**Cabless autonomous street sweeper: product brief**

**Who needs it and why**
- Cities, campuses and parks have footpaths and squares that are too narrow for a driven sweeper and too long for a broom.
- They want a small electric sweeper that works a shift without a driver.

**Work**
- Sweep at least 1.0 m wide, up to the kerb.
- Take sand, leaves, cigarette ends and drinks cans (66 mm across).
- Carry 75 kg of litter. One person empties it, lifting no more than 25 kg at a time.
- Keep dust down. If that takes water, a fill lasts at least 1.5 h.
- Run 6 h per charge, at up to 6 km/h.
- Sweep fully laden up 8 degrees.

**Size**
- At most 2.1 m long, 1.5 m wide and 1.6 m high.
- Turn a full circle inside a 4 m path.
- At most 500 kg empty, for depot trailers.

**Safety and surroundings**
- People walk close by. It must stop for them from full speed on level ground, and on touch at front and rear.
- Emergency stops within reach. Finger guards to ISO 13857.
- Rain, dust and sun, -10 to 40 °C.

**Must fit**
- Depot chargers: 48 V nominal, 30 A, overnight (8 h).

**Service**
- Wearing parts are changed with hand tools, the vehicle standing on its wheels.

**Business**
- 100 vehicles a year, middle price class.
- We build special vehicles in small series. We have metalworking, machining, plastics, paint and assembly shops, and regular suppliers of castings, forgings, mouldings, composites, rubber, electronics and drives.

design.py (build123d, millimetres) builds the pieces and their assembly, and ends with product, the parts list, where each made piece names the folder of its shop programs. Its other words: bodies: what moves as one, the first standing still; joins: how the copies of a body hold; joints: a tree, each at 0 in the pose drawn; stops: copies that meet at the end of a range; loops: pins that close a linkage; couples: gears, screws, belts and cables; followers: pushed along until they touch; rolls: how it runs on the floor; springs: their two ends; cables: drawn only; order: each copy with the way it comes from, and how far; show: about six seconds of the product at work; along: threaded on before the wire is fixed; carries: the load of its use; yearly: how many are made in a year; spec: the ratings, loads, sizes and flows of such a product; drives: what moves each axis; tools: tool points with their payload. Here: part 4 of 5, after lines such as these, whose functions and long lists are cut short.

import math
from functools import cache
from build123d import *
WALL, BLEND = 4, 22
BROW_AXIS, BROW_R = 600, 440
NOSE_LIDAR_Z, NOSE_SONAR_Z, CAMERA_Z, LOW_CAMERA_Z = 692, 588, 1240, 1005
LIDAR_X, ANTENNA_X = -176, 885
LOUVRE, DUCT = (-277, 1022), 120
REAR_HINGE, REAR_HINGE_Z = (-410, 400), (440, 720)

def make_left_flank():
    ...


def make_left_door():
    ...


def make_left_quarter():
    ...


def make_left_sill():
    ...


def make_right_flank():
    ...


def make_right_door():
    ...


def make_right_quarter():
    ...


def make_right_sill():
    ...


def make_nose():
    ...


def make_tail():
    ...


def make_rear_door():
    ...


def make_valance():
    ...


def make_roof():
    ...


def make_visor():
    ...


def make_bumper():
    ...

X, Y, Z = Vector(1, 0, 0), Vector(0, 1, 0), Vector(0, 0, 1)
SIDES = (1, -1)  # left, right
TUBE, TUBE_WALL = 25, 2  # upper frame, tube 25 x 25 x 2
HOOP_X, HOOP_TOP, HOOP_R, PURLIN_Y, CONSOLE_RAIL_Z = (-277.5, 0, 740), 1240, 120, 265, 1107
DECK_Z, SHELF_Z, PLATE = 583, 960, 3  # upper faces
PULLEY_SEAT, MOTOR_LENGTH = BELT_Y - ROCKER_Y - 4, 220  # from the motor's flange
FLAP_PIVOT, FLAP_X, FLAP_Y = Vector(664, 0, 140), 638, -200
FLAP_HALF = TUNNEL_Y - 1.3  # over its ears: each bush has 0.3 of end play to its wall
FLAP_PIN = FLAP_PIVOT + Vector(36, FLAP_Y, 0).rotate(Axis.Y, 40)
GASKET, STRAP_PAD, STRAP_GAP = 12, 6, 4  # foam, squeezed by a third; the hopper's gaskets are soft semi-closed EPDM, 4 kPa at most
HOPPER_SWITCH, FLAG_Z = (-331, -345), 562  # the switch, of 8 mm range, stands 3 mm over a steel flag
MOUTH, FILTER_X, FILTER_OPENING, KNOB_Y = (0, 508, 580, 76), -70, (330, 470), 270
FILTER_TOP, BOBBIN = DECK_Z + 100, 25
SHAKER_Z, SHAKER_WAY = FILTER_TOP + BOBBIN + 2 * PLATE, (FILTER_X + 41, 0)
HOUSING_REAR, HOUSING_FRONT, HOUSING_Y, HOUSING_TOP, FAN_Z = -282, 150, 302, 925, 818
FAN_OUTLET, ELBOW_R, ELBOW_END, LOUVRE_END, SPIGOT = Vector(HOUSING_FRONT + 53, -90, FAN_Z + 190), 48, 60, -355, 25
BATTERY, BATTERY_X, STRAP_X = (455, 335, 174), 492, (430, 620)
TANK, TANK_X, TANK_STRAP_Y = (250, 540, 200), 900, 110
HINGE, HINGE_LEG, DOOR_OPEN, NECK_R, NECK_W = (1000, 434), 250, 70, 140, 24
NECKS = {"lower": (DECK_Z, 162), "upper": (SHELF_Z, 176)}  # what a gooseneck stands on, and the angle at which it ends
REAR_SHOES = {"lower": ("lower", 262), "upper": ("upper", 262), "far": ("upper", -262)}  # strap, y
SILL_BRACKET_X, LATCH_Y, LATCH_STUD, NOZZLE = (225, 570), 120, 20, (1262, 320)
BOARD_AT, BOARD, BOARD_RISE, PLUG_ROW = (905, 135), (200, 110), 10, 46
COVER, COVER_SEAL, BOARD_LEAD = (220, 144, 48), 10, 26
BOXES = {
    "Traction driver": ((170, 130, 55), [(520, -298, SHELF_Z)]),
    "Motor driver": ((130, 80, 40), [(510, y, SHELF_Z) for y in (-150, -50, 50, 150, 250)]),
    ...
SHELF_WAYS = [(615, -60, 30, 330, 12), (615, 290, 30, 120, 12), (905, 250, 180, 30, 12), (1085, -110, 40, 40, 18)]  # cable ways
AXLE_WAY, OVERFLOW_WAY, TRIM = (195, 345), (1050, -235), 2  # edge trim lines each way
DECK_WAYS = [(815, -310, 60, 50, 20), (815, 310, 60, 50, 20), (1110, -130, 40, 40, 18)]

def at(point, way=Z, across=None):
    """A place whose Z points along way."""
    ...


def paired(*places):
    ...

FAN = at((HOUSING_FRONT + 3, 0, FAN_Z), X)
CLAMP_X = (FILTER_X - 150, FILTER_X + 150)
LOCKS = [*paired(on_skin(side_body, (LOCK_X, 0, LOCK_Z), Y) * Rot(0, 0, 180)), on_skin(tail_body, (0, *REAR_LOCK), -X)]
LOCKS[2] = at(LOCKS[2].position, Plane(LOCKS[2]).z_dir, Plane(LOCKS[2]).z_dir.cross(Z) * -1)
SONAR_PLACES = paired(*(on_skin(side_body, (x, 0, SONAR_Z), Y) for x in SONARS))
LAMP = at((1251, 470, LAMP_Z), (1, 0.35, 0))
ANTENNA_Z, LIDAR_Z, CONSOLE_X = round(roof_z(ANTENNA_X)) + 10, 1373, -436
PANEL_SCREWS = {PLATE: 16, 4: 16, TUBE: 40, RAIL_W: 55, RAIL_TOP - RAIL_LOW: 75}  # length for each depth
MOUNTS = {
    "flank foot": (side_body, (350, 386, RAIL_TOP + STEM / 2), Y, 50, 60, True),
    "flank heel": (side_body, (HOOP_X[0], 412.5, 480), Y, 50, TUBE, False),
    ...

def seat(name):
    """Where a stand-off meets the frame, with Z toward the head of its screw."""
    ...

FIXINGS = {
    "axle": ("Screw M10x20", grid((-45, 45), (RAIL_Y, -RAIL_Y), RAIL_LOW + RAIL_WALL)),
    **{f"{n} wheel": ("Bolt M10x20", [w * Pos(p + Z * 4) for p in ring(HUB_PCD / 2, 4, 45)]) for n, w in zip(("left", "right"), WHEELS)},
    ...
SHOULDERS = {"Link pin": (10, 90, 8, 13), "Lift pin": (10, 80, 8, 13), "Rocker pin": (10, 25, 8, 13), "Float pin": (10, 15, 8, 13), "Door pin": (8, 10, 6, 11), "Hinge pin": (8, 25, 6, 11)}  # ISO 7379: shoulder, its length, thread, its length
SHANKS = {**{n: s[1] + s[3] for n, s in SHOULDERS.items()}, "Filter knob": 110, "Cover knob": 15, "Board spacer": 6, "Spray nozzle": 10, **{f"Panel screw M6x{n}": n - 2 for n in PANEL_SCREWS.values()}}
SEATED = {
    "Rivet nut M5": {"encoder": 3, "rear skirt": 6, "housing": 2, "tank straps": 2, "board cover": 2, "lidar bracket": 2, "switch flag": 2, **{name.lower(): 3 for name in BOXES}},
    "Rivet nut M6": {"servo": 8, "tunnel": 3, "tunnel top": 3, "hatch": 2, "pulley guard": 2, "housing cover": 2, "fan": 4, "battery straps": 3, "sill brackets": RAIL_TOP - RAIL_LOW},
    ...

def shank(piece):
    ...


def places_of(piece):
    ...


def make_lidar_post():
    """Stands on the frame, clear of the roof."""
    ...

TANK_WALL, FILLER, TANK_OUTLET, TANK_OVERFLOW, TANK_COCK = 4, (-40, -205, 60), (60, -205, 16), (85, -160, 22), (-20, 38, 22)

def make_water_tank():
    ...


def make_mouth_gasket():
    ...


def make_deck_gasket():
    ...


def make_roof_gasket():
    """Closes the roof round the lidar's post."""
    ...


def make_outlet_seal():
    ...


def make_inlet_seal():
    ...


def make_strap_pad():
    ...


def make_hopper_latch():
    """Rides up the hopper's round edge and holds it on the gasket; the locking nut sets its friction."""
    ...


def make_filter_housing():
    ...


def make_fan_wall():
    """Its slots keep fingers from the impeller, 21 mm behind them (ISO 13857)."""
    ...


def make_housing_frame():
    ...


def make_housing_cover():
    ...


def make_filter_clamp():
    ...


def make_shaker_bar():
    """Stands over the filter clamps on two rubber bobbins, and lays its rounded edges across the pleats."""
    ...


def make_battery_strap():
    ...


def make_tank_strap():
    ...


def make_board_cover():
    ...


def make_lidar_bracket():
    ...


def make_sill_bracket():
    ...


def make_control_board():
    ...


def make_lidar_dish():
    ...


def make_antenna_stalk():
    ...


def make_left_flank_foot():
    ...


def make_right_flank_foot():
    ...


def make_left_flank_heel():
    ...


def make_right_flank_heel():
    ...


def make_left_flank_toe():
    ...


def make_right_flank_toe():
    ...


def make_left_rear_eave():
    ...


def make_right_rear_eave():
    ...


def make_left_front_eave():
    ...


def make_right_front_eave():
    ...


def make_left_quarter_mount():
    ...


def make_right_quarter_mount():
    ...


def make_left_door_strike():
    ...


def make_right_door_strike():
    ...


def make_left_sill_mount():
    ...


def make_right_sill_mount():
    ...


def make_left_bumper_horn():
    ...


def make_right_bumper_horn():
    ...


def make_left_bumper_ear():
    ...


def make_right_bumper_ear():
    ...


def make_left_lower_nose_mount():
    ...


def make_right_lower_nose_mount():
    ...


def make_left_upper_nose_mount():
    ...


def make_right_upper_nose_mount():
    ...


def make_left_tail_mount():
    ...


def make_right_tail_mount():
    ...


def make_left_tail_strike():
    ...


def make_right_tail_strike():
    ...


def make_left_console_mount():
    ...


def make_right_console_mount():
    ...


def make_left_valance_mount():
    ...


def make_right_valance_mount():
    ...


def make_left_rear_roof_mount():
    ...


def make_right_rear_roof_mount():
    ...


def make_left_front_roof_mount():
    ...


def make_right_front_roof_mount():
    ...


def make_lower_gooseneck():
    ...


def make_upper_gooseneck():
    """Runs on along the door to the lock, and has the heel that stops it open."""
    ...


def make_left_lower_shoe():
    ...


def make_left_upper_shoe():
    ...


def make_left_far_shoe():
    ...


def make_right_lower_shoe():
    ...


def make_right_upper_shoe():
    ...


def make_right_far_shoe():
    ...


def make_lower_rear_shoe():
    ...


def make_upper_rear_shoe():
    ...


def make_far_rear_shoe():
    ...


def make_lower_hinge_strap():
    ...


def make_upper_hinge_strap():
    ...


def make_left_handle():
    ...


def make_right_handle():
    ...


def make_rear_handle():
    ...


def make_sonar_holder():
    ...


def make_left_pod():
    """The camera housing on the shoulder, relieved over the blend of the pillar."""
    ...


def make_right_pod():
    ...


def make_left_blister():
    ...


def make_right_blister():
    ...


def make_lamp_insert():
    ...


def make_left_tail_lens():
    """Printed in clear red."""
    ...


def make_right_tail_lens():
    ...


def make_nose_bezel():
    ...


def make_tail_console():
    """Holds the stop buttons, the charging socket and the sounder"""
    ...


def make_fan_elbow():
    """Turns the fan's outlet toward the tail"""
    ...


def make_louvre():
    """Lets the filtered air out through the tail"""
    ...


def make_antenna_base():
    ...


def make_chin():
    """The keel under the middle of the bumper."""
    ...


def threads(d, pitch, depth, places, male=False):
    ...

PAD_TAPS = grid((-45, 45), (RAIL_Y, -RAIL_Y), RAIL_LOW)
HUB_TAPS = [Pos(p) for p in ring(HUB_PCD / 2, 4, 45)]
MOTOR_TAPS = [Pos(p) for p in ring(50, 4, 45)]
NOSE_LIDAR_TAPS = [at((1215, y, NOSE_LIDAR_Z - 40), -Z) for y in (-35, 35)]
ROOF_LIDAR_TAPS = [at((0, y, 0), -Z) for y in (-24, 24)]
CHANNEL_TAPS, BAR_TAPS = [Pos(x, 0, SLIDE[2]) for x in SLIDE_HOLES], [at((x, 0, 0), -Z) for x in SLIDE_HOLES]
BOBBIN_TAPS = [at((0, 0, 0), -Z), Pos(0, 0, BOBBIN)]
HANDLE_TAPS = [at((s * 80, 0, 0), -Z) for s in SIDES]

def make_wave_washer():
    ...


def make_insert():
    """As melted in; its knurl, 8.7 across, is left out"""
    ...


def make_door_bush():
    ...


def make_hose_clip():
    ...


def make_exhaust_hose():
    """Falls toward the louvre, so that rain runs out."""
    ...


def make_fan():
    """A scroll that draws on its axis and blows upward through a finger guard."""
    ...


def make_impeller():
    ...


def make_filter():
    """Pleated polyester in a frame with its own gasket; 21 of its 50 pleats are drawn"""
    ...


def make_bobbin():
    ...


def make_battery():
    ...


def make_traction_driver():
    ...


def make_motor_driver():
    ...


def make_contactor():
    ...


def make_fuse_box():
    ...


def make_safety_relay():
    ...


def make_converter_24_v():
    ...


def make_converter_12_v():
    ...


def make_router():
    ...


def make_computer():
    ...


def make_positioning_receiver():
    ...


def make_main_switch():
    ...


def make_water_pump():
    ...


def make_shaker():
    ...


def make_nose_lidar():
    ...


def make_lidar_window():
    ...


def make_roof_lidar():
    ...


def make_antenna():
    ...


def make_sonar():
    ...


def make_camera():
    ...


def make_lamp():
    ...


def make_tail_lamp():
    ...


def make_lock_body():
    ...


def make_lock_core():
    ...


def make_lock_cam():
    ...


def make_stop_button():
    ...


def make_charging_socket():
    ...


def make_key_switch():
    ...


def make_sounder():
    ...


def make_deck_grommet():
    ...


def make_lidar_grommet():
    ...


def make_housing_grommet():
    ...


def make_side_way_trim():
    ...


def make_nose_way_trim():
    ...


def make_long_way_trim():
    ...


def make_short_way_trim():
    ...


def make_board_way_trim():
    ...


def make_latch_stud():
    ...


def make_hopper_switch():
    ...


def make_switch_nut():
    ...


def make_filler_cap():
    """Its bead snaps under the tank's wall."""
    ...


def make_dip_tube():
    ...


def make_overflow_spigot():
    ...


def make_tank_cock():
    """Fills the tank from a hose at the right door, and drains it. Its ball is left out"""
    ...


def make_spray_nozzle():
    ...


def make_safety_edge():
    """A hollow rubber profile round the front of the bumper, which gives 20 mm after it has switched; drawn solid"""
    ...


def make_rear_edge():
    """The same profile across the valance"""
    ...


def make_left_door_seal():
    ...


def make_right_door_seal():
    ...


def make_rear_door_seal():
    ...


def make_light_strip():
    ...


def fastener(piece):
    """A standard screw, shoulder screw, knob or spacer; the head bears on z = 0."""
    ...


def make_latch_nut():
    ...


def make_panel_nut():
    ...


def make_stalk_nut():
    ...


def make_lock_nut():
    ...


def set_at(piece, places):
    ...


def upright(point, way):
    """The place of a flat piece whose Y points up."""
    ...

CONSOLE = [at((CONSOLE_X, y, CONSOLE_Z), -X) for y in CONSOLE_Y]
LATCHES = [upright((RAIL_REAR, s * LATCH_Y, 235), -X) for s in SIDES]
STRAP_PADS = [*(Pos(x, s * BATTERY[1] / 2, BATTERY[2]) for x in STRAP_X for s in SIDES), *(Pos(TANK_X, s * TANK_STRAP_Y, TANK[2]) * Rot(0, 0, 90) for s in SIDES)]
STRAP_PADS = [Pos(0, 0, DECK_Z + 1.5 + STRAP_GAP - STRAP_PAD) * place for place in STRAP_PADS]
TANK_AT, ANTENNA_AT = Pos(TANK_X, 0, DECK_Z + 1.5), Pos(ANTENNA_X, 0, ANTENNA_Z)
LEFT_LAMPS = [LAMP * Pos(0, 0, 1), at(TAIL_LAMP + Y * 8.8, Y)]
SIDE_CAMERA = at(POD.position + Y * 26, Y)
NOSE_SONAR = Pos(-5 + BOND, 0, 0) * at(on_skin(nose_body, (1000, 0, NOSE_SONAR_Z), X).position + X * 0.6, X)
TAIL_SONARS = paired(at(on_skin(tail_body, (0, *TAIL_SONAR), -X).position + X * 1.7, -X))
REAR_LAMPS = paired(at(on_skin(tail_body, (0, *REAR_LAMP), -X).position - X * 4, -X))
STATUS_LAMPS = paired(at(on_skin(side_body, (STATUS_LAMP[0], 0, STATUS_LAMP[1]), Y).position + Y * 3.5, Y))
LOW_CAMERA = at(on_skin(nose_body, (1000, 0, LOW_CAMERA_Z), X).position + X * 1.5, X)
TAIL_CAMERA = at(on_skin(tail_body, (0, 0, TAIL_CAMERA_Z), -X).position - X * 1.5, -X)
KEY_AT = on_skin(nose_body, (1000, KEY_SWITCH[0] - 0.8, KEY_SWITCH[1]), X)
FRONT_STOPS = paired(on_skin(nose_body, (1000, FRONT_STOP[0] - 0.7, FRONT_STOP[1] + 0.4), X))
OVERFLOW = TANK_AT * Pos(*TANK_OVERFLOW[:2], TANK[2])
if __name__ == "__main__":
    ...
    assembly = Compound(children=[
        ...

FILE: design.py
        *set_at(make_deck_grommet(), [Pos(*way, DECK_Z) for way in (AXLE_WAY, OVERFLOW_WAY)]),  # Deck grommet
        Pos(*SHAKER_WAY, HOUSING_TOP) * make_housing_grommet(),  # Housing grommet-1
        Pos(LIDAR_X, 0, HOOP_TOP + TUBE / 2 + 4) * make_lidar_grommet(),  # Lidar grommet-1
        *set_at(make_side_way_trim(), [Pos(*way[:2], DECK_Z) for way in DECK_WAYS[:2]]),  # Side way trim
        *set_at(make_nose_way_trim(), [Pos(*DECK_WAYS[2][:2], DECK_Z), Pos(*SHELF_WAYS[3][:2], SHELF_Z)]),  # Nose way trim
        Pos(*SHELF_WAYS[0][:2], SHELF_Z) * make_long_way_trim(),  # Long way trim-1
        Pos(*SHELF_WAYS[1][:2], SHELF_Z) * make_short_way_trim(),  # Short way trim-1
        Pos(*SHELF_WAYS[2][:2], SHELF_Z) * make_board_way_trim(),  # Board way trim-1
        *set_at(make_hopper_latch(), [p * Pos(0, 0, 0.55) for p in LATCHES]),  # Hopper latch
        *set_at(make_wave_washer(), LATCHES),  # Wave washer
        *set_at(make_latch_stud(), LATCHES),  # Latch stud
        *set_at(make_latch_nut(), [p * Pos(0, 0, 6.6) for p in LATCHES]),  # Latch nut
        Pos(*HOPPER_SWITCH, FLAG_Z + 3) * make_hopper_switch(),  # Hopper switch-1
        *set_at(make_switch_nut(), [Pos(*HOPPER_SWITCH, z) for z in (DECK_Z, DECK_Z - PLATE - 4)]),  # Switch nut
        at((305, *MOUTH[:2]), -X, Y) * make_mouth_gasket(),  # Mouth gasket-1
        Pos(-25, 0, DECK_Z - PLATE - GASKET) * make_deck_gasket(),  # Deck gasket-1
        Pos(FILTER_X, 0, DECK_Z) * make_filter(),  # Filter-1
        *set_at(make_filter_clamp(), [Pos(x, 0, FILTER_TOP) * Rot(0, 0, 180 * k) for k, x in enumerate(CLAMP_X)]),  # Filter clamp
        *set_at(make_bobbin(), [Pos(x, 0, FILTER_TOP + PLATE) for x in CLAMP_X]),  # Bobbin
        Location() * make_shaker_bar(),  # Shaker bar-1
        Location() * make_filter_housing(),  # Filter housing-1
        Location() * make_fan_wall(),  # Fan wall-1
        Location() * make_housing_frame(),  # Housing frame-1
        Location() * make_housing_cover(),  # Housing cover-1
        FAN * make_fan(),  # Fan-1
        FAN * make_impeller(),  # Impeller-1
        Pos(FAN_OUTLET) * make_fan_elbow(),  # Fan elbow-1
        Location() * make_exhaust_hose(),  # Exhaust hose-1
        *set_at(make_hose_clip(), [upright((ELBOW_END + 7, FAN_OUTLET.Y, FAN_OUTLET.Z + ELBOW_R), X), upright((LOUVRE_END - 7, *LOUVRE), -X) * Rot(0, 0, 180)]),  # Hose clip
        Location() * make_louvre(),  # Louvre-1
        *set_at(make_battery(), [Pos(BATTERY_X, s * (BATTERY[1] / 2 + 0.1), DECK_Z + 1.5) for s in SIDES]),  # Battery
        *set_at(make_battery_strap(), [Pos(x, 0, DECK_Z) for x in STRAP_X]),  # Battery strap
        TANK_AT * make_water_tank(),  # Water tank-1
        TANK_AT * Pos(*FILLER[:2], TANK[2]) * make_filler_cap(),  # Filler cap-1
        TANK_AT * Pos(*TANK_OUTLET[:2], TANK[2]) * make_dip_tube(),  # Dip tube-1
        OVERFLOW * make_overflow_spigot(),  # Overflow spigot-1
        TANK_AT * at((TANK_COCK[0], -TANK[1] / 2, TANK_COCK[1]), -Y, Z) * make_tank_cock(),  # Tank cock-1
        *set_at(make_tank_strap(), [Pos(TANK_X, s * TANK_STRAP_Y, DECK_Z) * Rot(0, 0, 90) for s in SIDES]),  # Tank strap
        *set_at(make_strap_pad(), STRAP_PADS),  # Strap pad
        *set_at(make_traction_driver(), [Pos(p) for p in BOXES["Traction driver"][1]]),  # Traction driver
        *set_at(make_motor_driver(), [Pos(p) for p in BOXES["Motor driver"][1]]),  # Motor driver
        *set_at(make_contactor(), [Pos(p) for p in BOXES["Contactor"][1]]),  # Contactor
        *set_at(make_fuse_box(), [Pos(p) for p in BOXES["Fuse box"][1]]),  # Fuse box
        *set_at(make_safety_relay(), [Pos(p) for p in BOXES["Safety relay"][1]]),  # Safety relay
        *set_at(make_converter_24_v(), [Pos(p) for p in BOXES["Converter 24 V"][1]]),  # Converter 24 V
        *set_at(make_converter_12_v(), [Pos(p) for p in BOXES["Converter 12 V"][1]]),  # Converter 12 V
        *set_at(make_router(), [Pos(p) for p in BOXES["Router"][1]]),  # Router
        *set_at(make_computer(), [Pos(p) for p in BOXES["Computer"][1]]),  # Computer
        *set_at(make_positioning_receiver(), [Pos(p) for p in BOXES["Positioning receiver"][1]]),  # Positioning receiver
        *set_at(make_main_switch(), [Pos(p) for p in BOXES["Main switch"][1]]),  # Main switch
        *set_at(make_water_pump(), [Pos(p) for p in BOXES["Water pump"][1]]),  # Water pump
        *set_at(make_shaker(), [Pos(p) for p in BOXES["Shaker"][1]]),  # Shaker
        Pos(*BOARD_AT, SHELF_Z + BOARD_RISE) * make_control_board(),  # Control board-1
        Pos(*BOARD_AT, SHELF_Z) * Rot(0, 0, 90) * make_board_cover(),  # Board cover-1
        upright((BOARD_AT[0], BOARD_AT[1] + COVER[1] / 2, SHELF_Z), -Y) * make_outlet_seal(),  # Outlet seal-1
        upright((BOARD_AT[0], BOARD_AT[1] - COVER[1] / 2 + COVER_SEAL, SHELF_Z), -Y) * make_inlet_seal(),  # Inlet seal-1
        Pos(1200, 0, DECK_Z) * make_lidar_bracket(),  # Lidar bracket-1
        Location() * make_nose_lidar(),  # Nose lidar-1
        Location() * make_lidar_window(),  # Lidar window-1
        Pos(LIDAR_X, 0, 0) * make_lidar_post(),  # Lidar post-1
        Pos(LIDAR_X, 0, LIDAR_Z - 29) * make_roof_gasket(),  # Roof gasket-1
        Pos(LIDAR_X, 0, LIDAR_Z - 26) * make_lidar_dish(),  # Lidar dish-1
        Pos(LIDAR_X, 0, LIDAR_Z) * make_roof_lidar(),  # Roof lidar-1
        ANTENNA_AT * make_antenna_base(),  # Antenna base-1
        ANTENNA_AT * make_antenna_stalk(),  # Antenna stalk-1
        ANTENNA_AT * Pos(0, 0, -30) * make_stalk_nut(),  # Stalk nut-1
        ANTENNA_AT * Pos(0, 0, 24) * make_antenna(),  # Antenna-1
        Location() * make_left_flank(),  # Left flank-1
        Location() * make_right_flank(),  # Right flank-1
        Location() * make_left_door(),  # Left door-1
        Location() * make_right_door(),  # Right door-1
        Location() * make_left_quarter(),  # Left quarter-1
        Location() * make_right_quarter(),  # Right quarter-1
        Location() * make_left_sill(),  # Left sill-1
        Location() * make_right_sill(),  # Right sill-1
        Location() * make_nose(),  # Nose-1
        Location() * make_tail(),  # Tail-1
        Location() * make_rear_door(),  # Rear door-1
        Location() * make_valance(),  # Valance-1
        Location() * make_roof(),  # Roof-1
        Location() * make_visor(),  # Visor-1
        Location() * make_bumper(),  # Bumper-1
        Location() * make_chin(),  # Chin-1
        Location() * make_safety_edge(),  # Safety edge-1
        Location() * make_rear_edge(),  # Rear edge-1
        Location() * make_left_door_seal(),  # Left door seal-1
        Location() * make_right_door_seal(),  # Right door seal-1
        Location() * make_rear_door_seal(),  # Rear door seal-1
        Location() * make_light_strip(),  # Light strip-1
        *set_at(make_sill_bracket(), [Pos(x, 0, 0) * Rot(0, 0, 90 - 90 * s) for s in SIDES for x in SILL_BRACKET_X]),  # Sill bracket
        Location() * make_left_pod(),  # Left pod-1
        Location() * make_right_pod(),  # Right pod-1
        Location() * make_left_blister(),  # Left blister-1
        Location() * make_right_blister(),  # Right blister-1
        *set_at(make_lamp_insert(), paired(at(LAMP.position, Plane(LAMP).z_dir, Z.cross(Plane(LAMP).z_dir)))),  # Lamp insert
        Location() * make_left_tail_lens(),  # Left tail lens-1
        Location() * make_right_tail_lens(),  # Right tail lens-1
        *set_at(make_lamp(), [*paired(LEFT_LAMPS[0]), *STATUS_LAMPS]),  # Lamp
        *set_at(make_tail_lamp(), [*paired(LEFT_LAMPS[1]), *REAR_LAMPS]),  # Tail lamp
        Location() * make_nose_bezel(),  # Nose bezel-1
        *set_at(make_sonar_holder(), SONAR_PLACES),  # Sonar holder
        *set_at(make_sonar(), [*SONAR_PLACES, NOSE_SONAR, *TAIL_SONARS]),  # Sonar
        *set_at(make_camera(), [*paired(SIDE_CAMERA), at((BROW_AXIS + BROW_R + 4, 0, CAMERA_Z), X), LOW_CAMERA, TAIL_CAMERA]),  # Camera
        Location() * make_tail_console(),  # Tail console-1
        *set_at(make_stop_button(), [*CONSOLE[:2], *FRONT_STOPS]),  # Stop button
        CONSOLE[2] * make_charging_socket(),  # Charging socket-1
        CONSOLE[3] * make_sounder(),  # Sounder-1
        KEY_AT * make_key_switch(),  # Key switch-1
        *set_at(make_panel_nut(), [*(p * Pos(0, 0, -9) for p in CONSOLE), KEY_AT * Pos(0, 0, -9.25), *(p * Pos(0, 0, -9.12) for p in FRONT_STOPS)]),  # Panel nut
        Location() * make_left_handle(),  # Left handle-1
        Location() * make_right_handle(),  # Right handle-1
        Location() * make_rear_handle(),  # Rear handle-1
        *set_at(make_lock_body(), LOCKS),  # Lock body
        *set_at(make_lock_nut(), [p * Pos(0, 0, -WALL - 3.15) for p in LOCKS]),  # Lock nut
        *set_at(make_lock_core(), LOCKS),  # Lock core
        *set_at(make_lock_cam(), LOCKS),  # Lock cam
        *set_at(make_lower_gooseneck(), [at((HINGE[0], s * HINGE[1], DECK_Z + 5), Z * s, X) for s in SIDES]),  # Lower gooseneck
        *set_at(make_upper_gooseneck(), [at((HINGE[0], s * HINGE[1], SHELF_Z + 5), Z * s, X) for s in SIDES]),  # Upper gooseneck
        *set_at(make_door_bush(), [*(at((HINGE[0], s * HINGE[1], z + 1), -Z) for s in SIDES for z, _ in NECKS.values()), *(at((*REAR_HINGE, z + 1), -Z) for z in REAR_HINGE_Z), *paired(at(FLAP_PIVOT + Y * FLAP_HALF, Y)), at(FLAP_PIN + Y * 3, Y)]),  # Door bush
        Location() * make_left_lower_shoe(),  # Left lower shoe-1
        Location() * make_left_upper_shoe(),  # Left upper shoe-1
        Location() * make_left_far_shoe(),  # Left far shoe-1
        Location() * make_right_lower_shoe(),  # Right lower shoe-1
        Location() * make_right_upper_shoe(),  # Right upper shoe-1
        Location() * make_right_far_shoe(),  # Right far shoe-1
        Pos(*REAR_HINGE, REAR_HINGE_Z[0]) * make_lower_hinge_strap(),  # Lower hinge strap-1
        Pos(*REAR_HINGE, REAR_HINGE_Z[1]) * make_upper_hinge_strap(),  # Upper hinge strap-1
        Location() * make_lower_rear_shoe(),  # Lower rear shoe-1
        Location() * make_upper_rear_shoe(),  # Upper rear shoe-1
        Location() * make_far_rear_shoe(),  # Far rear shoe-1
        *set_at(make_insert(), [p for name in MOUNTS for p in paired(seat(name))]),  # Insert
        Location() * make_left_flank_foot(),  # Left flank foot-1
        Location() * make_right_flank_foot(),  # Right flank foot-1
        Location() * make_left_flank_heel(),  # Left flank heel-1
        Location() * make_right_flank_heel(),  # Right flank heel-1
        Location() * make_left_flank_toe(),  # Left flank toe-1
        Location() * make_right_flank_toe(),  # Right flank toe-1
        Location() * make_left_rear_eave(),  # Left rear eave-1
        Location() * make_right_rear_eave(),  # Right rear eave-1
        Location() * make_left_front_eave(),  # Left front eave-1
        Location() * make_right_front_eave(),  # Right front eave-1
        Location() * make_left_quarter_mount(),  # Left quarter mount-1
        Location() * make_right_quarter_mount(),  # Right quarter mount-1
        Location() * make_left_door_strike(),  # Left door strike-1
        Location() * make_right_door_strike(),  # Right door strike-1
        Location() * make_left_sill_mount(),  # Left sill mount-1
        Location() * make_right_sill_mount(),  # Right sill mount-1
        Location() * make_left_bumper_horn(),  # Left bumper horn-1
        Location() * make_right_bumper_horn(),  # Right bumper horn-1
        Location() * make_left_bumper_ear(),  # Left bumper ear-1
        Location() * make_right_bumper_ear(),  # Right bumper ear-1
        Location() * make_left_lower_nose_mount(),  # Left lower nose mount-1
        Location() * make_right_lower_nose_mount(),  # Right lower nose mount-1
        Location() * make_left_upper_nose_mount(),  # Left upper nose mount-1
        Location() * make_right_upper_nose_mount(),  # Right upper nose mount-1
        Location() * make_left_tail_mount(),  # Left tail mount-1
        Location() * make_right_tail_mount(),  # Right tail mount-1
        Location() * make_left_tail_strike(),  # Left tail strike-1
        Location() * make_right_tail_strike(),  # Right tail strike-1
        Location() * make_left_console_mount(),  # Left console mount-1
        Location() * make_right_console_mount(),  # Right console mount-1
        Location() * make_left_valance_mount(),  # Left valance mount-1
        Location() * make_right_valance_mount(),  # Right valance mount-1
        Location() * make_left_rear_roof_mount(),  # Left rear roof mount-1
        Location() * make_right_rear_roof_mount(),  # Right rear roof mount-1
        Location() * make_left_front_roof_mount(),  # Left front roof mount-1
        Location() * make_right_front_roof_mount(),  # Right front roof mount-1
        *set_at(fastener("Screw M10x20"), places_of("Screw M10x20")),  # Screw M10x20
        *set_at(fastener("Bolt M10x20"), places_of("Bolt M10x20")),  # Bolt M10x20
        *set_at(fastener("Button screw M8x20"), places_of("Button screw M8x20")),  # Button screw M8x20
        *set_at(fastener("Screw M8x30"), places_of("Screw M8x30")),  # Screw M8x30
        *set_at(fastener("Bolt M10x25"), places_of("Bolt M10x25")),  # Bolt M10x25
        *set_at(fastener("Screw M5x10"), places_of("Screw M5x10")),  # Screw M5x10
        *set_at(fastener("Screw M6x10"), places_of("Screw M6x10")),  # Screw M6x10
        *set_at(fastener("Screw M6x20"), places_of("Screw M6x20")),  # Screw M6x20
        *set_at(fastener("Screw M5x12"), places_of("Screw M5x12")),  # Screw M5x12
        *set_at(fastener("Link pin"), places_of("Link pin")),  # Link pin
        *set_at(fastener("Lift pin"), places_of("Lift pin")),  # Lift pin
        *set_at(fastener("Screw M6x16"), places_of("Screw M6x16")),  # Screw M6x16
        *set_at(fastener("Screw M8x20"), places_of("Screw M8x20")),  # Screw M8x20
        *set_at(fastener("Screw M6x30"), places_of("Screw M6x30")),  # Screw M6x30
        *set_at(fastener("Button screw M6x16"), places_of("Button screw M6x16")),  # Button screw M6x16
        *set_at(fastener("Button screw M5x12"), places_of("Button screw M5x12")),  # Button screw M5x12
        *set_at(fastener("Button screw M5x16"), places_of("Button screw M5x16")),  # Button screw M5x16
        *set_at(fastener("Screw M6x12"), places_of("Screw M6x12")),  # Screw M6x12
        *set_at(fastener("Rocker pin"), places_of("Rocker pin")),  # Rocker pin
        *set_at(fastener("Filter knob"), places_of("Filter knob")),  # Filter knob
        *set_at(fastener("Cover knob"), places_of("Cover knob")),  # Cover knob
        *set_at(fastener("Screw M3x6"), places_of("Screw M3x6")),  # Screw M3x6
        *set_at(fastener("Board spacer"), places_of("Board spacer")),  # Board spacer

        *set_at(fastener("Screw M6x130"), places_of("Screw M6x130")),  # Screw M6x130
        *set_at(fastener("Door pin"), places_of("Door pin")),  # Door pin
        *set_at(fastener("Button screw M6x10"), places_of("Button screw M6x10")),  # Button screw M6x10
        *set_at(fastener("Button screw M6x12"), places_of("Button screw M6x12")),  # Button screw M6x12
        *set_at(fastener("Button screw M8x16"), places_of("Button screw M8x16")),  # Button screw M8x16
        *set_at(fastener("Float pin"), places_of("Float pin")),  # Float pin
        *set_at(fastener("Hinge pin"), places_of("Hinge pin")),  # Hinge pin
        *set_at(fastener("Panel screw M6x16"), places_of("Panel screw M6x16")),  # Panel screw M6x16
        *set_at(fastener("Panel screw M6x40"), places_of("Panel screw M6x40")),  # Panel screw M6x40
        *set_at(fastener("Panel screw M6x55"), places_of("Panel screw M6x55")),  # Panel screw M6x55
        *set_at(fastener("Panel screw M6x75"), places_of("Panel screw M6x75")),  # Panel screw M6x75
        *set_at(make_spray_nozzle(), places_of("Spray nozzle")),  # Spray nozzle
    ])


def made(folder, material, finish, **more):
    return {"folder": folder, "material": material, "finish": finish, **more}


def bought(name, finish=None, grams=None, **more):
    return {"bought": name, **({"finish": finish} if finish else {}), **({"grams": grams} if grams else {}), **more}


FRAME, ZINC = ("mild steel S235", "black paint"), ("mild steel S235", "zinc steel")
SHAFT, PRINT, ALLOY = ("steel C45", "zinc steel"), ("PA12", "dark grey plastic"), ("aluminium 5052-H32", "aluminium")
WHITE, BLACK, GREY = "#f2f2f0 paint", "#0b0b0d paint", "#868b94 paint"
STANDARDS = {"Screw": "ISO4762", "Button screw": "ISO7380", "Bolt": "ISO4017"}
PITCH = {6: 1, 8: 1.25}
SCREWS = {piece for piece, _ in FIXINGS.values() if piece not in SHANKS}
PIECES = {
    "Left rail": made("left_rail", "structural steel S355", "black paint"),
    "Right rail": made("right_rail", "structural steel S355", "black paint"),
    "Rear cross member": made("rear_cross_member", *FRAME),
    "Middle cross member": made("middle_cross_member", *FRAME),
    "Front cross member": made("front_cross_member", *FRAME),
    "Nose cross member": made("nose_cross_member", *FRAME),
    "Front rail": made("front_rail", *FRAME),
    "Rear hoop": made("rear_hoop", *FRAME),
    "Middle hoop": made("middle_hoop", *FRAME),
    "Front hoop": made("front_hoop", *FRAME),
    "Left rear purlin": made("left_rear_purlin", *FRAME),
    "Right rear purlin": made("right_rear_purlin", *FRAME),
    "Left front purlin": made("left_front_purlin", *FRAME),
    "Right front purlin": made("right_front_purlin", *FRAME),
    "Waist rail": made("waist_rail", *FRAME),
    "Rear bearer": made("rear_bearer", *FRAME),
    "Front bearer": made("front_bearer", *FRAME),
    "Console rail": made("console_rail", *FRAME),
    "Lower post": made("lower_post", *FRAME),
    "Upper post": made("upper_post", *FRAME),
    "Shelf hanger": made("shelf_hanger", *FRAME),
    "Deck": made("deck", *FRAME),
    "Shelf": made("shelf", *FRAME),
    "Lidar plate": made("lidar_plate", *FRAME),
    "Bumper plate": made("bumper_plate", *FRAME),
    "Bumper stay": made("bumper_stay", *FRAME),
    "Steering bridge": made("steering_bridge", *FRAME),
    "Bridge rib": made("bridge_rib", *FRAME),
    "Dowel": bought("ISO2338 8x12"),
    "Disc post": made("disc_post", *FRAME),
    "Pivot hanger": made("pivot_hanger", *FRAME),
    "Lift hanger": made("lift_hanger", *FRAME),
    "Hanger boss": made("hanger_boss", *FRAME),
    "Flap hanger": made("flap_hanger", *FRAME),
    "Deck lug": made("deck_lug", *FRAME),
    "Spring hanger": made("spring_hanger", *FRAME),
    "Hinge boss": made("hinge_boss", *FRAME),
    "Hinge arm": made("hinge_arm", *FRAME),
    "Mudguard": made("mudguard", *FRAME),
    "Hopper rail": made("hopper_rail", *FRAME),
    "Battery tray": made("battery_tray", *FRAME),
    "Tank tray": made("tank_tray", *FRAME),
    "Transaxle": bought("transaxle 48 V 2000 W brushless motor, 30:1 gearbox with differential, encoder and 12 N m spring-applied brake", "dark grey paint", 28000, threads=threads(10, 1.5, 20, PAD_TAPS)),
    "Axle hub": bought("transaxle 48 V 2000 W brushless motor, 30:1 gearbox with differential, encoder and 12 N m spring-applied brake", "blackened steel", 2800, threads=threads(10, 1.5, 22, HUB_TAPS) + threads(8, 1.25, 20, [Pos(0, 0, 4)])),
    "Rear rim": bought("wheel 320 x 90, foam-filled tyre on a steel rim, 4 x 100", "black paint", 2200),
    "Rear tyre": bought("wheel 320 x 90, foam-filled tyre on a steel rim, 4 x 100", "black rubber", 3400, material="rubber"),
    "Wheel cover": made("wheel_cover", "ASA", "#f2f2f0 plastic"),
    "Wheel cap": made("wheel_cap", "ASA", "#0b0b0d plastic"),
    "Steering head": made("steering_head", *SHAFT),
    "Steering stem": made("steering_stem", "structural steel S355", "zinc steel"),
    "Fork crown": made("fork_crown", *ZINC),
    "Fork leg": made("fork_leg", *ZINC),
    "Taper cone": bought("tapered roller bearing 30206", "steel", 110),
    "Taper cup": bought("tapered roller bearing 30206", "steel", 90),
    "Stem seal": bought("radial shaft seal 40 x 62 x 7", "black rubber", 20, material="rubber NBR"),
    "Stem key": bought("parallel key DIN 6885 A 8x7x20", "steel"),
    "Steering gear": made("steering_gear", "steel C45", "blackened steel"),
    "Stem washer": bought("washer DIN 1440, 25 x 40 x 4", "zinc steel"),
    "Stem nut": bought("self-locking shaft nut GUK M25x1.5", "zinc steel", threads=threads(25, 1.5, 10.5, [Pos(0, 0, 10.5)])),
    "Gear guard": made("gear_guard", *PRINT),
    "Servo bracket": made("servo_bracket", *ZINC),
    "Steering servo": bought("servo motor 48 V 200 W with 50:1 planetary gearbox", "black paint", 2900),
    "Servo shaft": bought("servo motor 48 V 200 W with 50:1 planetary gearbox", "steel", 110, threads=threads(5, 0.8, 12, [at((0, 0, -42), -Z)])),
    "Steering pinion": made("steering_pinion", "steel C45", "blackened steel"),
    "Encoder": bought("contactless absolute encoder 12 V, CANopen", "aluminium", 120),
    "Encoder magnet": bought("encoder magnet in an aluminium pin 6 x 16", "aluminium", 2),
    "Front rim": bought("wheel 260 x 85, solid tyre, hub for two 6204", "grey paint", 2400),
    "Front tyre": bought("wheel 260 x 85, solid tyre, hub for two 6204", "black rubber", 2800, material="rubber"),
    "Front axle": made("front_axle", *SHAFT),
    "Wheel spacer": made("wheel_spacer", *SHAFT),
    "Inner ring": bought("sealed ball bearing 6204-2RS", "steel"),
    "Outer ring": bought("sealed ball bearing 6204-2RS", "steel"),
    "Disc link": made("disc_link", *ZINC),
    "Link bush": bought("flanged polymer bush 10 x 12 x 5", "#d8c878 plastic", 1, material="acetal (POM)"),
    "Disc carrier": made("disc_carrier", *ZINC),
    "Motor plate": made("motor_plate", *ZINC),
    "Disc gearmotor": bought("brushless gear motor 48 V 90 W, 30:1 gearbox, sealed output", "dark grey paint", 3200),
    "Disc shaft": bought("brushless gear motor 48 V 90 W, 30:1 gearbox, sealed output", "steel", 250, threads=threads(8, 1.25, 22, [at((0, 0, 84), -Z)])),
    "Disc flange": made("disc_flange", *SHAFT),
    "Disc brush": bought("side brush 480, polypropylene bristles", "#19191b plastic", 1500, material="PP"),
    "End washer": bought("washer ISO 7094 M8, 28 x 3", "zinc steel"),
    "Small washer": bought("washer ISO 7094 M5, 18 x 2", "zinc steel"),
    "Actuator": bought("linear actuator 24 V 750 N, 50 stroke, self-locking, with forked rod and adjustable end switches", "aluminium", 850),
    "Actuator rod": bought("linear actuator 24 V 750 N, 50 stroke, self-locking, with forked rod and adjustable end switches", "stainless steel", 150),
    "Actuator spacer": made("actuator_spacer", *SHAFT),
    "Fork pin": bought("spring pin ISO 8752, 10 x 20", "blackened steel"),
    "Float link": made("float_link", *ZINC),
    "Float shoe": made("float_shoe", *PRINT),
    "Float washer": bought("washer DIN 7349 M10, 25 x 4", "zinc steel"),
    "Lift spacer": made("lift_spacer", *SHAFT),
    "Spring lug": made("spring_lug", *ZINC),
    "Relief spring": made("relief_spring", "stainless steel 304", "stainless steel"),
    "Tunnel back": made("tunnel_back", *FRAME),
    "Tunnel wall": made("tunnel_wall", *FRAME),
    "Hatch wall": made("hatch_wall", *FRAME),
    "Tunnel hatch": made("tunnel_hatch", *FRAME),
    "Litter flap": made("litter_flap", *ZINC),
    "Flap lever": made("flap_lever", *ZINC),
    "Flap link": made("flap_link", *ZINC),
    "Tunnel hood": made("tunnel_hood", *FRAME),
    "Side skirt": made("side_skirt", "rubber NR", "black rubber"),
    "Rear skirt": made("rear_skirt", "rubber NR", "black rubber"),
    "Front skirt": made("front_skirt", "rubber NR", "black rubber"),
    "Side strip": made("side_strip", *ZINC),
    "Cross strip": made("cross_strip", *ZINC),
    "Cross shaft": made("cross_shaft", *ZINC),
    "Drive rocker": made("drive_rocker", *ZINC),
    "Idler rocker": made("idler_rocker", *ZINC),
    "Rocker boss": made("rocker_boss", *ZINC),
    "Pivot bush": bought("flanged polymer bush 20 x 23 x 21.5", "#d8c878 plastic", 4, material="acetal (POM)"),
    "Pivot pin": made("pivot_pin", *SHAFT),
    "Bearing cartridge": made("bearing_cartridge", *SHAFT),
    "Aligning inner ring": bought("sealed self-aligning ball bearing 2204-2RS", "steel"),
    "Aligning outer ring": bought("sealed self-aligning ball bearing 2204-2RS", "steel"),
    "Roller shaft": made("roller_shaft", *SHAFT),
    "Roller hub": made("roller_hub", *SHAFT),
    "Roller collar": made("roller_collar", *SHAFT),
    "Roller pin": bought("spring pin ISO 8752, 6 x 24", "blackened steel"),
    "Bearing spacer": made("bearing_spacer", *SHAFT),
    "Pulley key": bought("parallel key DIN 6885 A 6x6x16", "steel"),
    "Roller brush": bought("half shell of a split roller brush 250 x 600, five rows of polypropylene bristles", "#303034 plastic", 1600, material="PP"),
    "Brush clip": bought("worm-drive clip 32 to 50, band 12 x 0.8", "stainless steel", 25),
    "Roller motor": bought("brushless motor 48 V 550 W with 3:1 planetary gearbox, 1000 rpm", "black paint", 6500, threads=threads(6, 1, 10, MOTOR_TAPS)),
    "Roller motor shaft": bought("brushless motor 48 V 550 W with 3:1 planetary gearbox, 1000 rpm", "steel", 170, threads=threads(5, 0.8, 12, [Pos(0, 0, PULLEY_SEAT + 19)])),
    "Big pulley": bought("V-belt pulley SPZ 100, bore 20 keyed", "blackened steel", 700),
    "Small pulley": bought("V-belt pulley SPZ 50, bore 14 keyed", "blackened steel", 200),
    "Belt": bought("V-belt XPZ 850", "black rubber", 60, material="rubber"),
    "Belt guard": made("belt_guard", *ZINC),
    "Pulley guard": made("pulley_guard", *ZINC),
    "Hopper": made("hopper", *ALLOY),
    "Left hopper side": made("left_hopper_side", *ALLOY),
    "Right hopper side": made("right_hopper_side", *ALLOY),
    "Switch flag": made("switch_flag", *ZINC),
    "Litter tub": made("litter_tub", "HDPE", "#2f5d8a plastic"),
    "Slide channel": bought("telescopic ball slide 43 x 22 x 610, 360 stroke, with end stops, 150 kg", "zinc steel", 1600, threads=threads(6, 1, 6.5, CHANNEL_TAPS)),
    "Slide bar": bought("telescopic ball slide 43 x 22 x 610, 360 stroke, with end stops, 150 kg", "zinc steel", 1600, threads=threads(6, 1, 10, BAR_TAPS)),
    "Hopper handle": bought("bow handle 160 with two M6 inserts", "black plastic", 70, threads=threads(6, 1, 12, HANDLE_TAPS)),
    "Washer": bought("ISO7089 M6"),
    "Thick washer": bought("washer DIN 7349 M10, 25 x 4", "zinc steel"),
    "Wide washer": bought("washer ISO 7093 M6, 18 x 1.6", "zinc steel"),
    "Locking nut M6": bought("ISO7040 M6"),
    "Locking nut M8": bought("ISO7040 M8"),
    "Nozzle nut": bought("ISO4035 M10"),
    "Rivet nut M5": bought("flush rivet nut M5, knurled, for a 7 hole", "zinc steel", threads=threads(5, 0.8, 7.5, [Pos(0, 0, 10.5)])),
    "Rivet nut M6": bought("flush rivet nut M6, knurled, for a 9 hole", "zinc steel", threads=threads(6, 1, 10, [Pos(0, 0, 13)])),
    "Weld nut": bought("flanged weld nut M5", "steel", threads=threads(5, 0.8, 3.9, [Pos(0, 0, 3.9)])),
    "Filter nut": bought("flanged weld nut M6", "steel", threads=threads(6, 1, 5.8, [Pos(0, 0, 5.8)])),
    "Deck grommet": bought("open grommet 28 x 20", "black rubber", 6, material="rubber EPDM"),
    "Lidar grommet": bought("open grommet 20 x 12", "black rubber", 4, material="rubber EPDM"),
    "Housing grommet": bought("open grommet 20 x 12 for 2 mm sheet", "black rubber", 4, material="rubber EPDM"),
    "Side way trim": bought("edge trim for 3 mm sheet, 200 long", "black plastic", material="TPE"),
    "Nose way trim": bought("edge trim for 3 mm sheet, 140 long", "black plastic", material="TPE"),
    "Long way trim": bought("edge trim for 3 mm sheet, 710 long", "black plastic", material="TPE"),
    "Short way trim": bought("edge trim for 3 mm sheet, 290 long", "black plastic", material="TPE"),
    "Board way trim": bought("edge trim for 3 mm sheet, 410 long", "black plastic", material="TPE"),
    "Hopper latch": made("hopper_latch", *ZINC),
    "Wave washer": bought("DIN137 M8"),
    "Latch stud": bought(f"weld stud M8x{LATCH_STUD}", "steel", threads=threads(8, 1.25, LATCH_STUD, [Pos(0, 0, LATCH_STUD)], True)),
    "Latch nut": bought("ISO7040 M8"),
    "Hopper switch": bought("inductive safety switch M18, flush, 12 V, 8 mm range, two outputs", "nickel", 70, threads=threads(18, 1, 45, [Pos(0, 0, 45)], True)),
    "Switch nut": bought("lock nut M18x1", "nickel", threads=threads(18, 1, 4, [Pos(0, 0, 4)])),
    "Mouth gasket": made("mouth_gasket", "foam", "black foam"),
    "Deck gasket": made("deck_gasket", "foam", "black foam"),
    "Filter": bought("pleated polyester panel filter 4 m2, 520 x 380 x 100", "#e8e2c8 plastic", 2600),
    "Filter clamp": made("filter_clamp", *ZINC),
    "Bobbin": bought("rubber bobbin 20 x 25, two M6 steel inserts", "black rubber", 20, material="rubber NR", threads=threads(6, 1, 8, BOBBIN_TAPS)),
    "Shaker bar": made("shaker_bar", *ALLOY),
    "Filter housing": made("filter_housing", "mild steel S235", "grey paint"),
    "Fan wall": made("fan_wall", "mild steel S235", "grey paint"),
    "Housing frame": made("housing_frame", "mild steel S235", "grey paint"),
    "Housing cover": made("housing_cover", "mild steel S235", "grey paint"),
    "Fan": bought("radial fan with brushless motor 48 V 300 W, 3000 rpm, 900 m3/h", "grey paint", 4800),
    "Impeller": bought("radial fan with brushless motor 48 V 300 W, 3000 rpm, 900 m3/h", "aluminium", 700),
    "Fan elbow": made("fan_elbow", *PRINT),
    "Exhaust hose": bought("spiral duct hose 120, 520 long", "grey rubber", 400, material="TPU"),
    "Hose clip": bought("worm-drive clip 110 to 130, band 12 x 0.8", "stainless steel", 45, flexible=True),
    "Louvre": made("louvre", "PA12", BLACK),
    "Battery": bought("LiFePO4 battery pack 48 V 80 Ah with 150 W heater, protection, thermistors and CAN", "#22303c paint", 50500),
    "Battery strap": made("battery_strap", *ZINC),
    "Water tank": made("water_tank", "HDPE", "#e4e6e0 plastic"),
    "Filler cap": bought("push-in tank cap 60, vented, snap-in", "blue plastic", 30, material="TPE"),
    "Dip tube": bought("suction tube with grommet 16", "black plastic", 20, material="TPE"),
    "Overflow spigot": bought("hose spigot 13 with grommet 22", "black plastic", 10, material="TPE"),
    "Tank cock": bought("ball cock 12 with hose coupling and grommet 22", "black plastic", 60, material="TPE"),
    "Tank strap": made("tank_strap", *ZINC),
    "Strap pad": made("strap_pad", "foam", "black foam"),
    "Traction driver": bought("brushless motor driver 48 V 100 A with brake output, CAN, IP65", "aluminium", 1400),
    "Motor driver": bought("brushless motor driver 48 V 30 A, CAN, IP65", "aluminium", 450),
    "Contactor": bought("sealed double-pole contactor 48 V 150 A, 12 V coil", "black plastic", 450),
    "Fuse box": bought("fuse box 58 V, ten ways on two busbars, IP66", "black plastic", 500),
    "Safety relay": bought("safety relay 12 V, configurable: inputs for break contacts, two 8k2 edges, OSSD and reset; CAN, IP65", "yellow plastic", 250),
    "Converter 24 V": bought("DC converter 48 V to 24 V 600 W, potted", "aluminium", 450),
    "Converter 12 V": bought("DC converter 48 V to 12 V 180 W, potted", "aluminium", 400),
    "Router": bought("mobile router with Ethernet switch 12 V 8 W, IP65", "dark grey paint", 350),
    "Computer": bought("fanless navigation computer 12 V 60 W with camera inputs, IP65", "dark grey paint", 2800),
    "Positioning receiver": bought("satellite and inertial positioning receiver 12 V 4 W", "blue paint", 300),
    "Main switch": bought("battery switch 48 V 200 A with 80 A slow fuse", "red plastic", 350),
    "Water pump": bought("diaphragm pump 24 V 20 W with pressure switch", "black plastic", 600),
    "Shaker": bought("vibration motor 24 V 30 W", "blue paint", 1100),
    "Control board": made("control_board", "FR4", "green"),
    "Board cover": made("board_cover", "aluminium 5052-H32", "aluminium"),
    "Outlet seal": made("outlet_seal", "foam", "black foam"),
    "Inlet seal": made("inlet_seal", "foam", "black foam"),
    "Roof gasket": made("roof_gasket", "foam", "black foam"),
    "Lidar bracket": made("lidar_bracket", *ZINC),
    "Nose lidar": bought("safety lidar 12 V 10 W with OSSD outputs", "black paint", 760, threads=threads(5, 0.8, 10, NOSE_LIDAR_TAPS)),
    "Lidar window": bought("safety lidar 12 V 10 W with OSSD outputs", "#1f4796 plastic", 30),
    "Lidar post": made("lidar_post", *FRAME),
    "Lidar dish": made("lidar_dish", "aluminium 6061-T6", BLACK),
    "Roof lidar": bought("spinning lidar 12 V 12 W, 360 degrees", "#141416 paint", 1100, threads=threads(6, 1, 15, ROOF_LIDAR_TAPS)),
    "Antenna base": made("antenna_base", "PA12", BLACK),
    "Antenna stalk": made("antenna_stalk", "aluminium 6061-T6", "aluminium", threads=threads(16, 1.5, 30, [Pos(0, 0, -4)], True) + threads(15.88, 2.309, 12, [Pos(0, 0, 40)], True)),
    "Stalk nut": bought("ISO4035 M16x1.5"),
    "Antenna": bought("satellite antenna 120, 5/8-11 mount", "white plastic", 380, threads=threads(15.88, 2.309, 14, [at((0, 0, 4), -Z)])),
    "Left flank": made("left_flank", "ABS", WHITE),
    "Right flank": made("right_flank", "ABS", WHITE),
    "Left door": made("left_door", "ABS", BLACK),
    "Right door": made("right_door", "ABS", BLACK),
    "Left quarter": made("left_quarter", "ABS", BLACK),
    "Right quarter": made("right_quarter", "ABS", BLACK),
    "Left sill": made("left_sill", "ABS", GREY),
    "Right sill": made("right_sill", "ABS", GREY),
    "Nose": made("nose", "ABS", BLACK),
    "Tail": made("tail", "ABS", WHITE),
    "Rear door": made("rear_door", "ABS", BLACK),
    "Valance": made("valance", "ABS", GREY),
    "Roof": made("roof", "ABS", BLACK),
    "Visor": made("visor", "PC", "#bdf3f0 plastic"),
    "Bumper": made("bumper", "ABS", GREY),
    "Chin": made("chin", "PA12", "#4a4d54 paint"),
    "Safety edge": bought("contact safety edge 46 x 25, 20 overtravel, 8k2 terminated, 1300 long", "#3a3c42 rubber", 800, material="rubber"),
    "Rear edge": bought("contact safety edge 46 x 25, 20 overtravel, 8k2 terminated, 830 long", "#3a3c42 rubber", 500, material="rubber"),
    "Left door seal": bought("self-adhesive weather strip 26 x 2, 4000 long", "black rubber", material="rubber EPDM"),
    "Right door seal": bought("self-adhesive weather strip 26 x 2, 4000 long", "black rubber", material="rubber EPDM"),
    "Rear door seal": bought("self-adhesive weather strip 26 x 2, 850 long", "black rubber", material="rubber EPDM"),
    "Light strip": bought("LED strip 24 V 18 W, cyan", "#40f0e8 plastic", 90),
    "Sill bracket": made("sill_bracket", *ZINC),
    "Left pod": made("left_pod", "PA12", BLACK),
    "Right pod": made("right_pod", "PA12", BLACK),
    "Left blister": made("left_blister", "PA12", WHITE),
    "Right blister": made("right_blister", "PA12", WHITE),
    "Lamp insert": made("lamp_insert", "PA12", BLACK),
    "Left tail lens": made("left_tail_lens", "PETG", "#e2402e plastic"),
    "Right tail lens": made("right_tail_lens", "PETG", "#e2402e plastic"),
    "Lamp": bought("LED marker lamp 16, cyan, 24 V 1 W", "#30d8d8 plastic", 12),
    "Tail lamp": bought("LED marker lamp 16, red, 24 V 1 W", "red plastic", 12),
    "Nose bezel": made("nose_bezel", "PA12", BLACK),
    "Sonar holder": made("sonar_holder", "PA12", WHITE),
    "Sonar": bought("ultrasonic sensor 12 V", "#15151f plastic", 20),
    "Camera": bought("bullet camera 22, 12 V 2 W", "#23233a plastic", 40),
    "Tail console": made("tail_console", "PA12", "yellow paint"),
    "Stop button": bought("emergency stop button 22, two break contacts", "red plastic", 60, threads=threads(22, 1.5, 20, [Pos()], True)),
    "Charging socket": bought("charging socket 22 with cap, 58 V 30 A", "black plastic", 50, threads=threads(22, 1.5, 20, [Pos()], True)),
    "Sounder": bought("panel sounder 22, 24 V 1 W, 90 dB", "black plastic", 30, threads=threads(22, 1.5, 20, [Pos()], True)),
    "Key switch": bought("key switch 22: off, on, and reset with spring return", "chrome", 70, threads=threads(22, 1.5, 20, [Pos()], True)),
    "Panel nut": bought("lock nut M22x1.5", "black plastic", 4, threads=threads(22, 1.5, 5, [Pos(0, 0, 5)])),
    "Left handle": made("left_handle", "PA12", WHITE),
    "Right handle": made("right_handle", "PA12", WHITE),
    "Rear handle": made("rear_handle", "PA12", WHITE),
    "Lock body": bought("quarter-turn cam lock 19 with detent", "chrome", 35, threads=threads(19, 1, 9.6, [Pos()], True)),
    "Lock nut": bought("lock nut M19x1", "zinc steel", threads=threads(19, 1, 3, [Pos(0, 0, 3)])),
    "Lock core": bought("quarter-turn cam lock 19 with detent", "#2a2f6a paint", 18),
    "Lock cam": bought("quarter-turn cam lock 19 with detent", "zinc steel", 18),
    "Lower gooseneck": made("lower_gooseneck", *ZINC),
    "Upper gooseneck": made("upper_gooseneck", *ZINC),
    "Door bush": bought("flanged polymer bush 8 x 10 x 9.5", "#d8c878 plastic", 1, material="acetal (POM)"),
    "Left lower shoe": made("left_lower_shoe", *PRINT),
    "Left upper shoe": made("left_upper_shoe", *PRINT),
    "Left far shoe": made("left_far_shoe", *PRINT),
    "Right lower shoe": made("right_lower_shoe", *PRINT),
    "Right upper shoe": made("right_upper_shoe", *PRINT),
    "Right far shoe": made("right_far_shoe", *PRINT),
    "Lower hinge strap": made("lower_hinge_strap", *ZINC),
    "Upper hinge strap": made("upper_hinge_strap", *ZINC),
    "Lower rear shoe": made("lower_rear_shoe", *PRINT),
    "Upper rear shoe": made("upper_rear_shoe", *PRINT),
    "Far rear shoe": made("far_rear_shoe", *PRINT),
    "Insert": bought("heat-set insert M6 x 12.7, knurl 8.7, for an 8.0 hole", "brass", threads=threads(6, 1, 12.7, [Pos()])),
    "Left flank foot": made("left_flank_foot", *PRINT),
    "Right flank foot": made("right_flank_foot", *PRINT),
    "Left flank heel": made("left_flank_heel", *PRINT),
    "Right flank heel": made("right_flank_heel", *PRINT),
    "Left flank toe": made("left_flank_toe", *PRINT),
    "Right flank toe": made("right_flank_toe", *PRINT),
    "Left rear eave": made("left_rear_eave", *PRINT),
    "Right rear eave": made("right_rear_eave", *PRINT),
    "Left front eave": made("left_front_eave", *PRINT),
    "Right front eave": made("right_front_eave", *PRINT),
    "Left quarter mount": made("left_quarter_mount", *PRINT),
    "Right quarter mount": made("right_quarter_mount", *PRINT),
    "Left door strike": made("left_door_strike", *PRINT),
    "Right door strike": made("right_door_strike", *PRINT),
    "Left sill mount": made("left_sill_mount", *PRINT),
    "Right sill mount": made("right_sill_mount", *PRINT),
    "Left bumper horn": made("left_bumper_horn", *PRINT),
    "Right bumper horn": made("right_bumper_horn", *PRINT),
    "Left bumper ear": made("left_bumper_ear", *PRINT),
    "Right bumper ear": made("right_bumper_ear", *PRINT),
    "Left lower nose mount": made("left_lower_nose_mount", *PRINT),
    "Right lower nose mount": made("right_lower_nose_mount", *PRINT),
    "Left upper nose mount": made("left_upper_nose_mount", *PRINT),
    "Right upper nose mount": made("right_upper_nose_mount", *PRINT),
    "Left tail mount": made("left_tail_mount", *PRINT),
    "Right tail mount": made("right_tail_mount", *PRINT),
    "Left tail strike": made("left_tail_strike", *PRINT),
    "Right tail strike": made("right_tail_strike", *PRINT),
    "Left console mount": made("left_console_mount", *PRINT),
    "Right console mount": made("right_console_mount", *PRINT),
    "Left valance mount": made("left_valance_mount", *PRINT),
    "Right valance mount": made("right_valance_mount", *PRINT),
    "Left rear roof mount": made("left_rear_roof_mount", *PRINT),
    "Right rear roof mount": made("right_rear_roof_mount", *PRINT),
    "Left front roof mount": made("left_front_roof_mount", *PRINT),
    "Right front roof mount": made("right_front_roof_mount", *PRINT),
    **{piece: bought(f"{STANDARDS[piece.rpartition(' ')[0]]} {piece.rpartition(' ')[2]}") for piece in sorted(SCREWS)},
    **{piece: bought(f"shoulder screw ISO 7379, {d} x {length}, M{m}", "blackened steel", threads=threads(m, PITCH[m], end, [Pos(0, 0, -length)], True)) for piece, (d, length, m, end) in SHOULDERS.items()},
    **{piece: bought(f"star knob 32 with stud M6x{shank(piece)}", "black plastic", 35, threads=threads(6, 1, shank(piece), [Pos()], True)) for piece in ("Filter knob", "Cover knob")},
    **{f"Panel screw M6x{n}": bought(f"socket cap screw M6x{n} with captive nylon-faced washer 22 x 2", "zinc steel", threads=threads(6, 1, min(n - 2, 24), [Pos(0, 0, min(26 - n, 0))], True)) for n in PANEL_SCREWS.values()},
    "Board spacer": bought("hexagon spacer M3x10, male and female", "brass", threads=threads(3, 0.5, 6, [Pos()], True) + threads(3, 0.5, 7, [Pos(0, 0, BOARD_RISE)])),
    "Spray nozzle": bought("mist nozzle M10, 0.1 l/min, with anti-drip valve and push-in port for 6 mm tube", "brass", threads=threads(10, 1.5, 10, [Pos()], True)),
}

HANDS = (("left", "Left", 1), ("right", "Right", -1))


def n(piece, *numbers):
    """Copies of a piece by their numbers."""
    return [f"{piece}-{k}" for k in numbers or (1,)]


def ones(*pieces):
    return [f"{piece}-1" for piece in pieces]


def screws(job):
    piece, places = FIXINGS[job]
    before = sum(len(p) for name, p in list(FIXINGS.values())[:list(FIXINGS).index(job)] if name == piece)
    return n(piece, *range(before + 1, before + len(places) + 1))


def seated(job, piece):
    """The washers or nuts of one kind on the screws of a job."""
    jobs = list(SEATED[piece])
    before = sum(len(FIXINGS[other][1]) for other in jobs[:jobs.index(job)])
    return n(piece, *range(before + 1, before + len(FIXINGS[job][1]) + 1))


def hardware(*jobs):
    """The screws of these jobs, with their washers and nuts."""
    return [copy for job in jobs for copies in (screws(job), *(seated(job, piece) for piece in SEATED if job in SEATED[piece])) for copy in copies]


def mount(name, k):
    """The stand-off on side k (0 left, 1 right), and its insert."""
    return f"{HANDS[k][1]} {name}-1", f"Insert-{2 * list(MOUNTS).index(name) + k + 1}"


def bushes(link):
    return n("Link bush", *range(4 * link - 3, 4 * link + 1))


def bearing(k):
    return [f"Inner ring-{k}", f"Outer ring-{k}"]


def axis_of(place):
    return Plane(place).z_dir


# ---------------------------------------------------------------- What moves
BODIES = {
    "chassis": ones("Left rail", "Right rail"),
    "fork": [*ones("Steering stem", "Fork crown", "Stem key", "Steering gear", "Stem washer", "Stem nut", "Encoder magnet", "Front axle"), *n("Fork leg", 1, 2), *n("Taper cone", 1, 2), *n("Wheel spacer", 1, 2), *n("Inner ring", 1, 2), *screws("front axle")],
    "front wheel": [*ones("Front rim", "Front tyre"), *n("Outer ring", 1, 2)],
    "pinion": [*ones("Servo shaft", "Steering pinion", "Small washer"), *screws("pinion")],
    "rocker": [*ones("Cross shaft", "Drive rocker", "Idler rocker", "Rocker boss", "Belt guard", "Roller motor", "Belt"), *n("Pivot bush", 1, 2), *n("Bearing cartridge", 1, 2), *n("Aligning outer ring", 1, 2), "Spring lug-3", *hardware("cartridges", "roller motor", "roller lift pin")],
    "roller": [*ones("Roller shaft", "Roller hub", "Roller collar", "Brush clip", "Big pulley", "Pulley key", "Bearing spacer"), *n("Roller brush", 1, 2), *n("Roller pin", *range(1, 7)), *n("Aligning inner ring", 1, 2), *n("End washer", 3, 4), *screws("shaft ends")],
    "roller rotor": [*ones("Roller motor shaft", "Small pulley"), "Small washer-2", *screws("motor pulley")],
    "roller actuator": ["Actuator-3"],
    "roller rod": ["Actuator rod-3", "Fork pin-3", "Float link-3"],
    "roller shoe": ["Float shoe-3", "Float washer-3"],
    "flap": [*ones("Litter flap", "Flap lever", "Front skirt"), "Cross strip-2", *n("Door bush", 7, 8), *hardware("front skirt", "flap pin")],
    "flap actuator": ["Actuator-4"],
    "flap rod": ["Actuator rod-4", "Fork pin-4", "Flap link-1", "Door bush-9"],
    "impeller": ["Impeller-1"],
    "hopper": [*ones("Hopper", "Left hopper side", "Right hopper side", "Hopper handle", "Switch flag"), *n("Litter tub", 1, 2, 3, 4, 5, 6), *n("Slide bar", 1, 2), *hardware("hopper handle", "slide bars", "switch flag")],
    "rear door": [*ones("Rear door", "Rear handle", "Lower hinge strap", "Upper hinge strap", *(f"{name.title()} rear shoe" for name in REAR_SHOES)), "Lock body-3", "Lock nut-3", *n("Door bush", 5, 6), *hardware(*(f"{name} rear shoe" for name in REAR_SHOES))],
    "rear lock": ["Lock core-3", "Lock cam-3"],
    "filter cover": ["Housing cover-1"],
    **{f"cover knob {k}": [knob] for k, knob in enumerate(screws("housing cover"), 1)},
}


def hinge(name, on, point, axis=Y, moves=None, **more):
    return {"name": name, "type": "hinge", "on": on, "moves": moves or name, "at": list(point), "axis": list(axis), **more}


def slide(name, on, moves, point, axis, span, **more):
    return {"name": name, "type": "slide", "on": on, "moves": moves, "at": list(point), "axis": list(axis), "range": span, **more}


def drive(joint, fixed, moving, rated, peak, speed, **more):
    return {"joint": joint, "by": [fixed, moving], "rated": rated, "peak": peak, "speed": speed, **more}
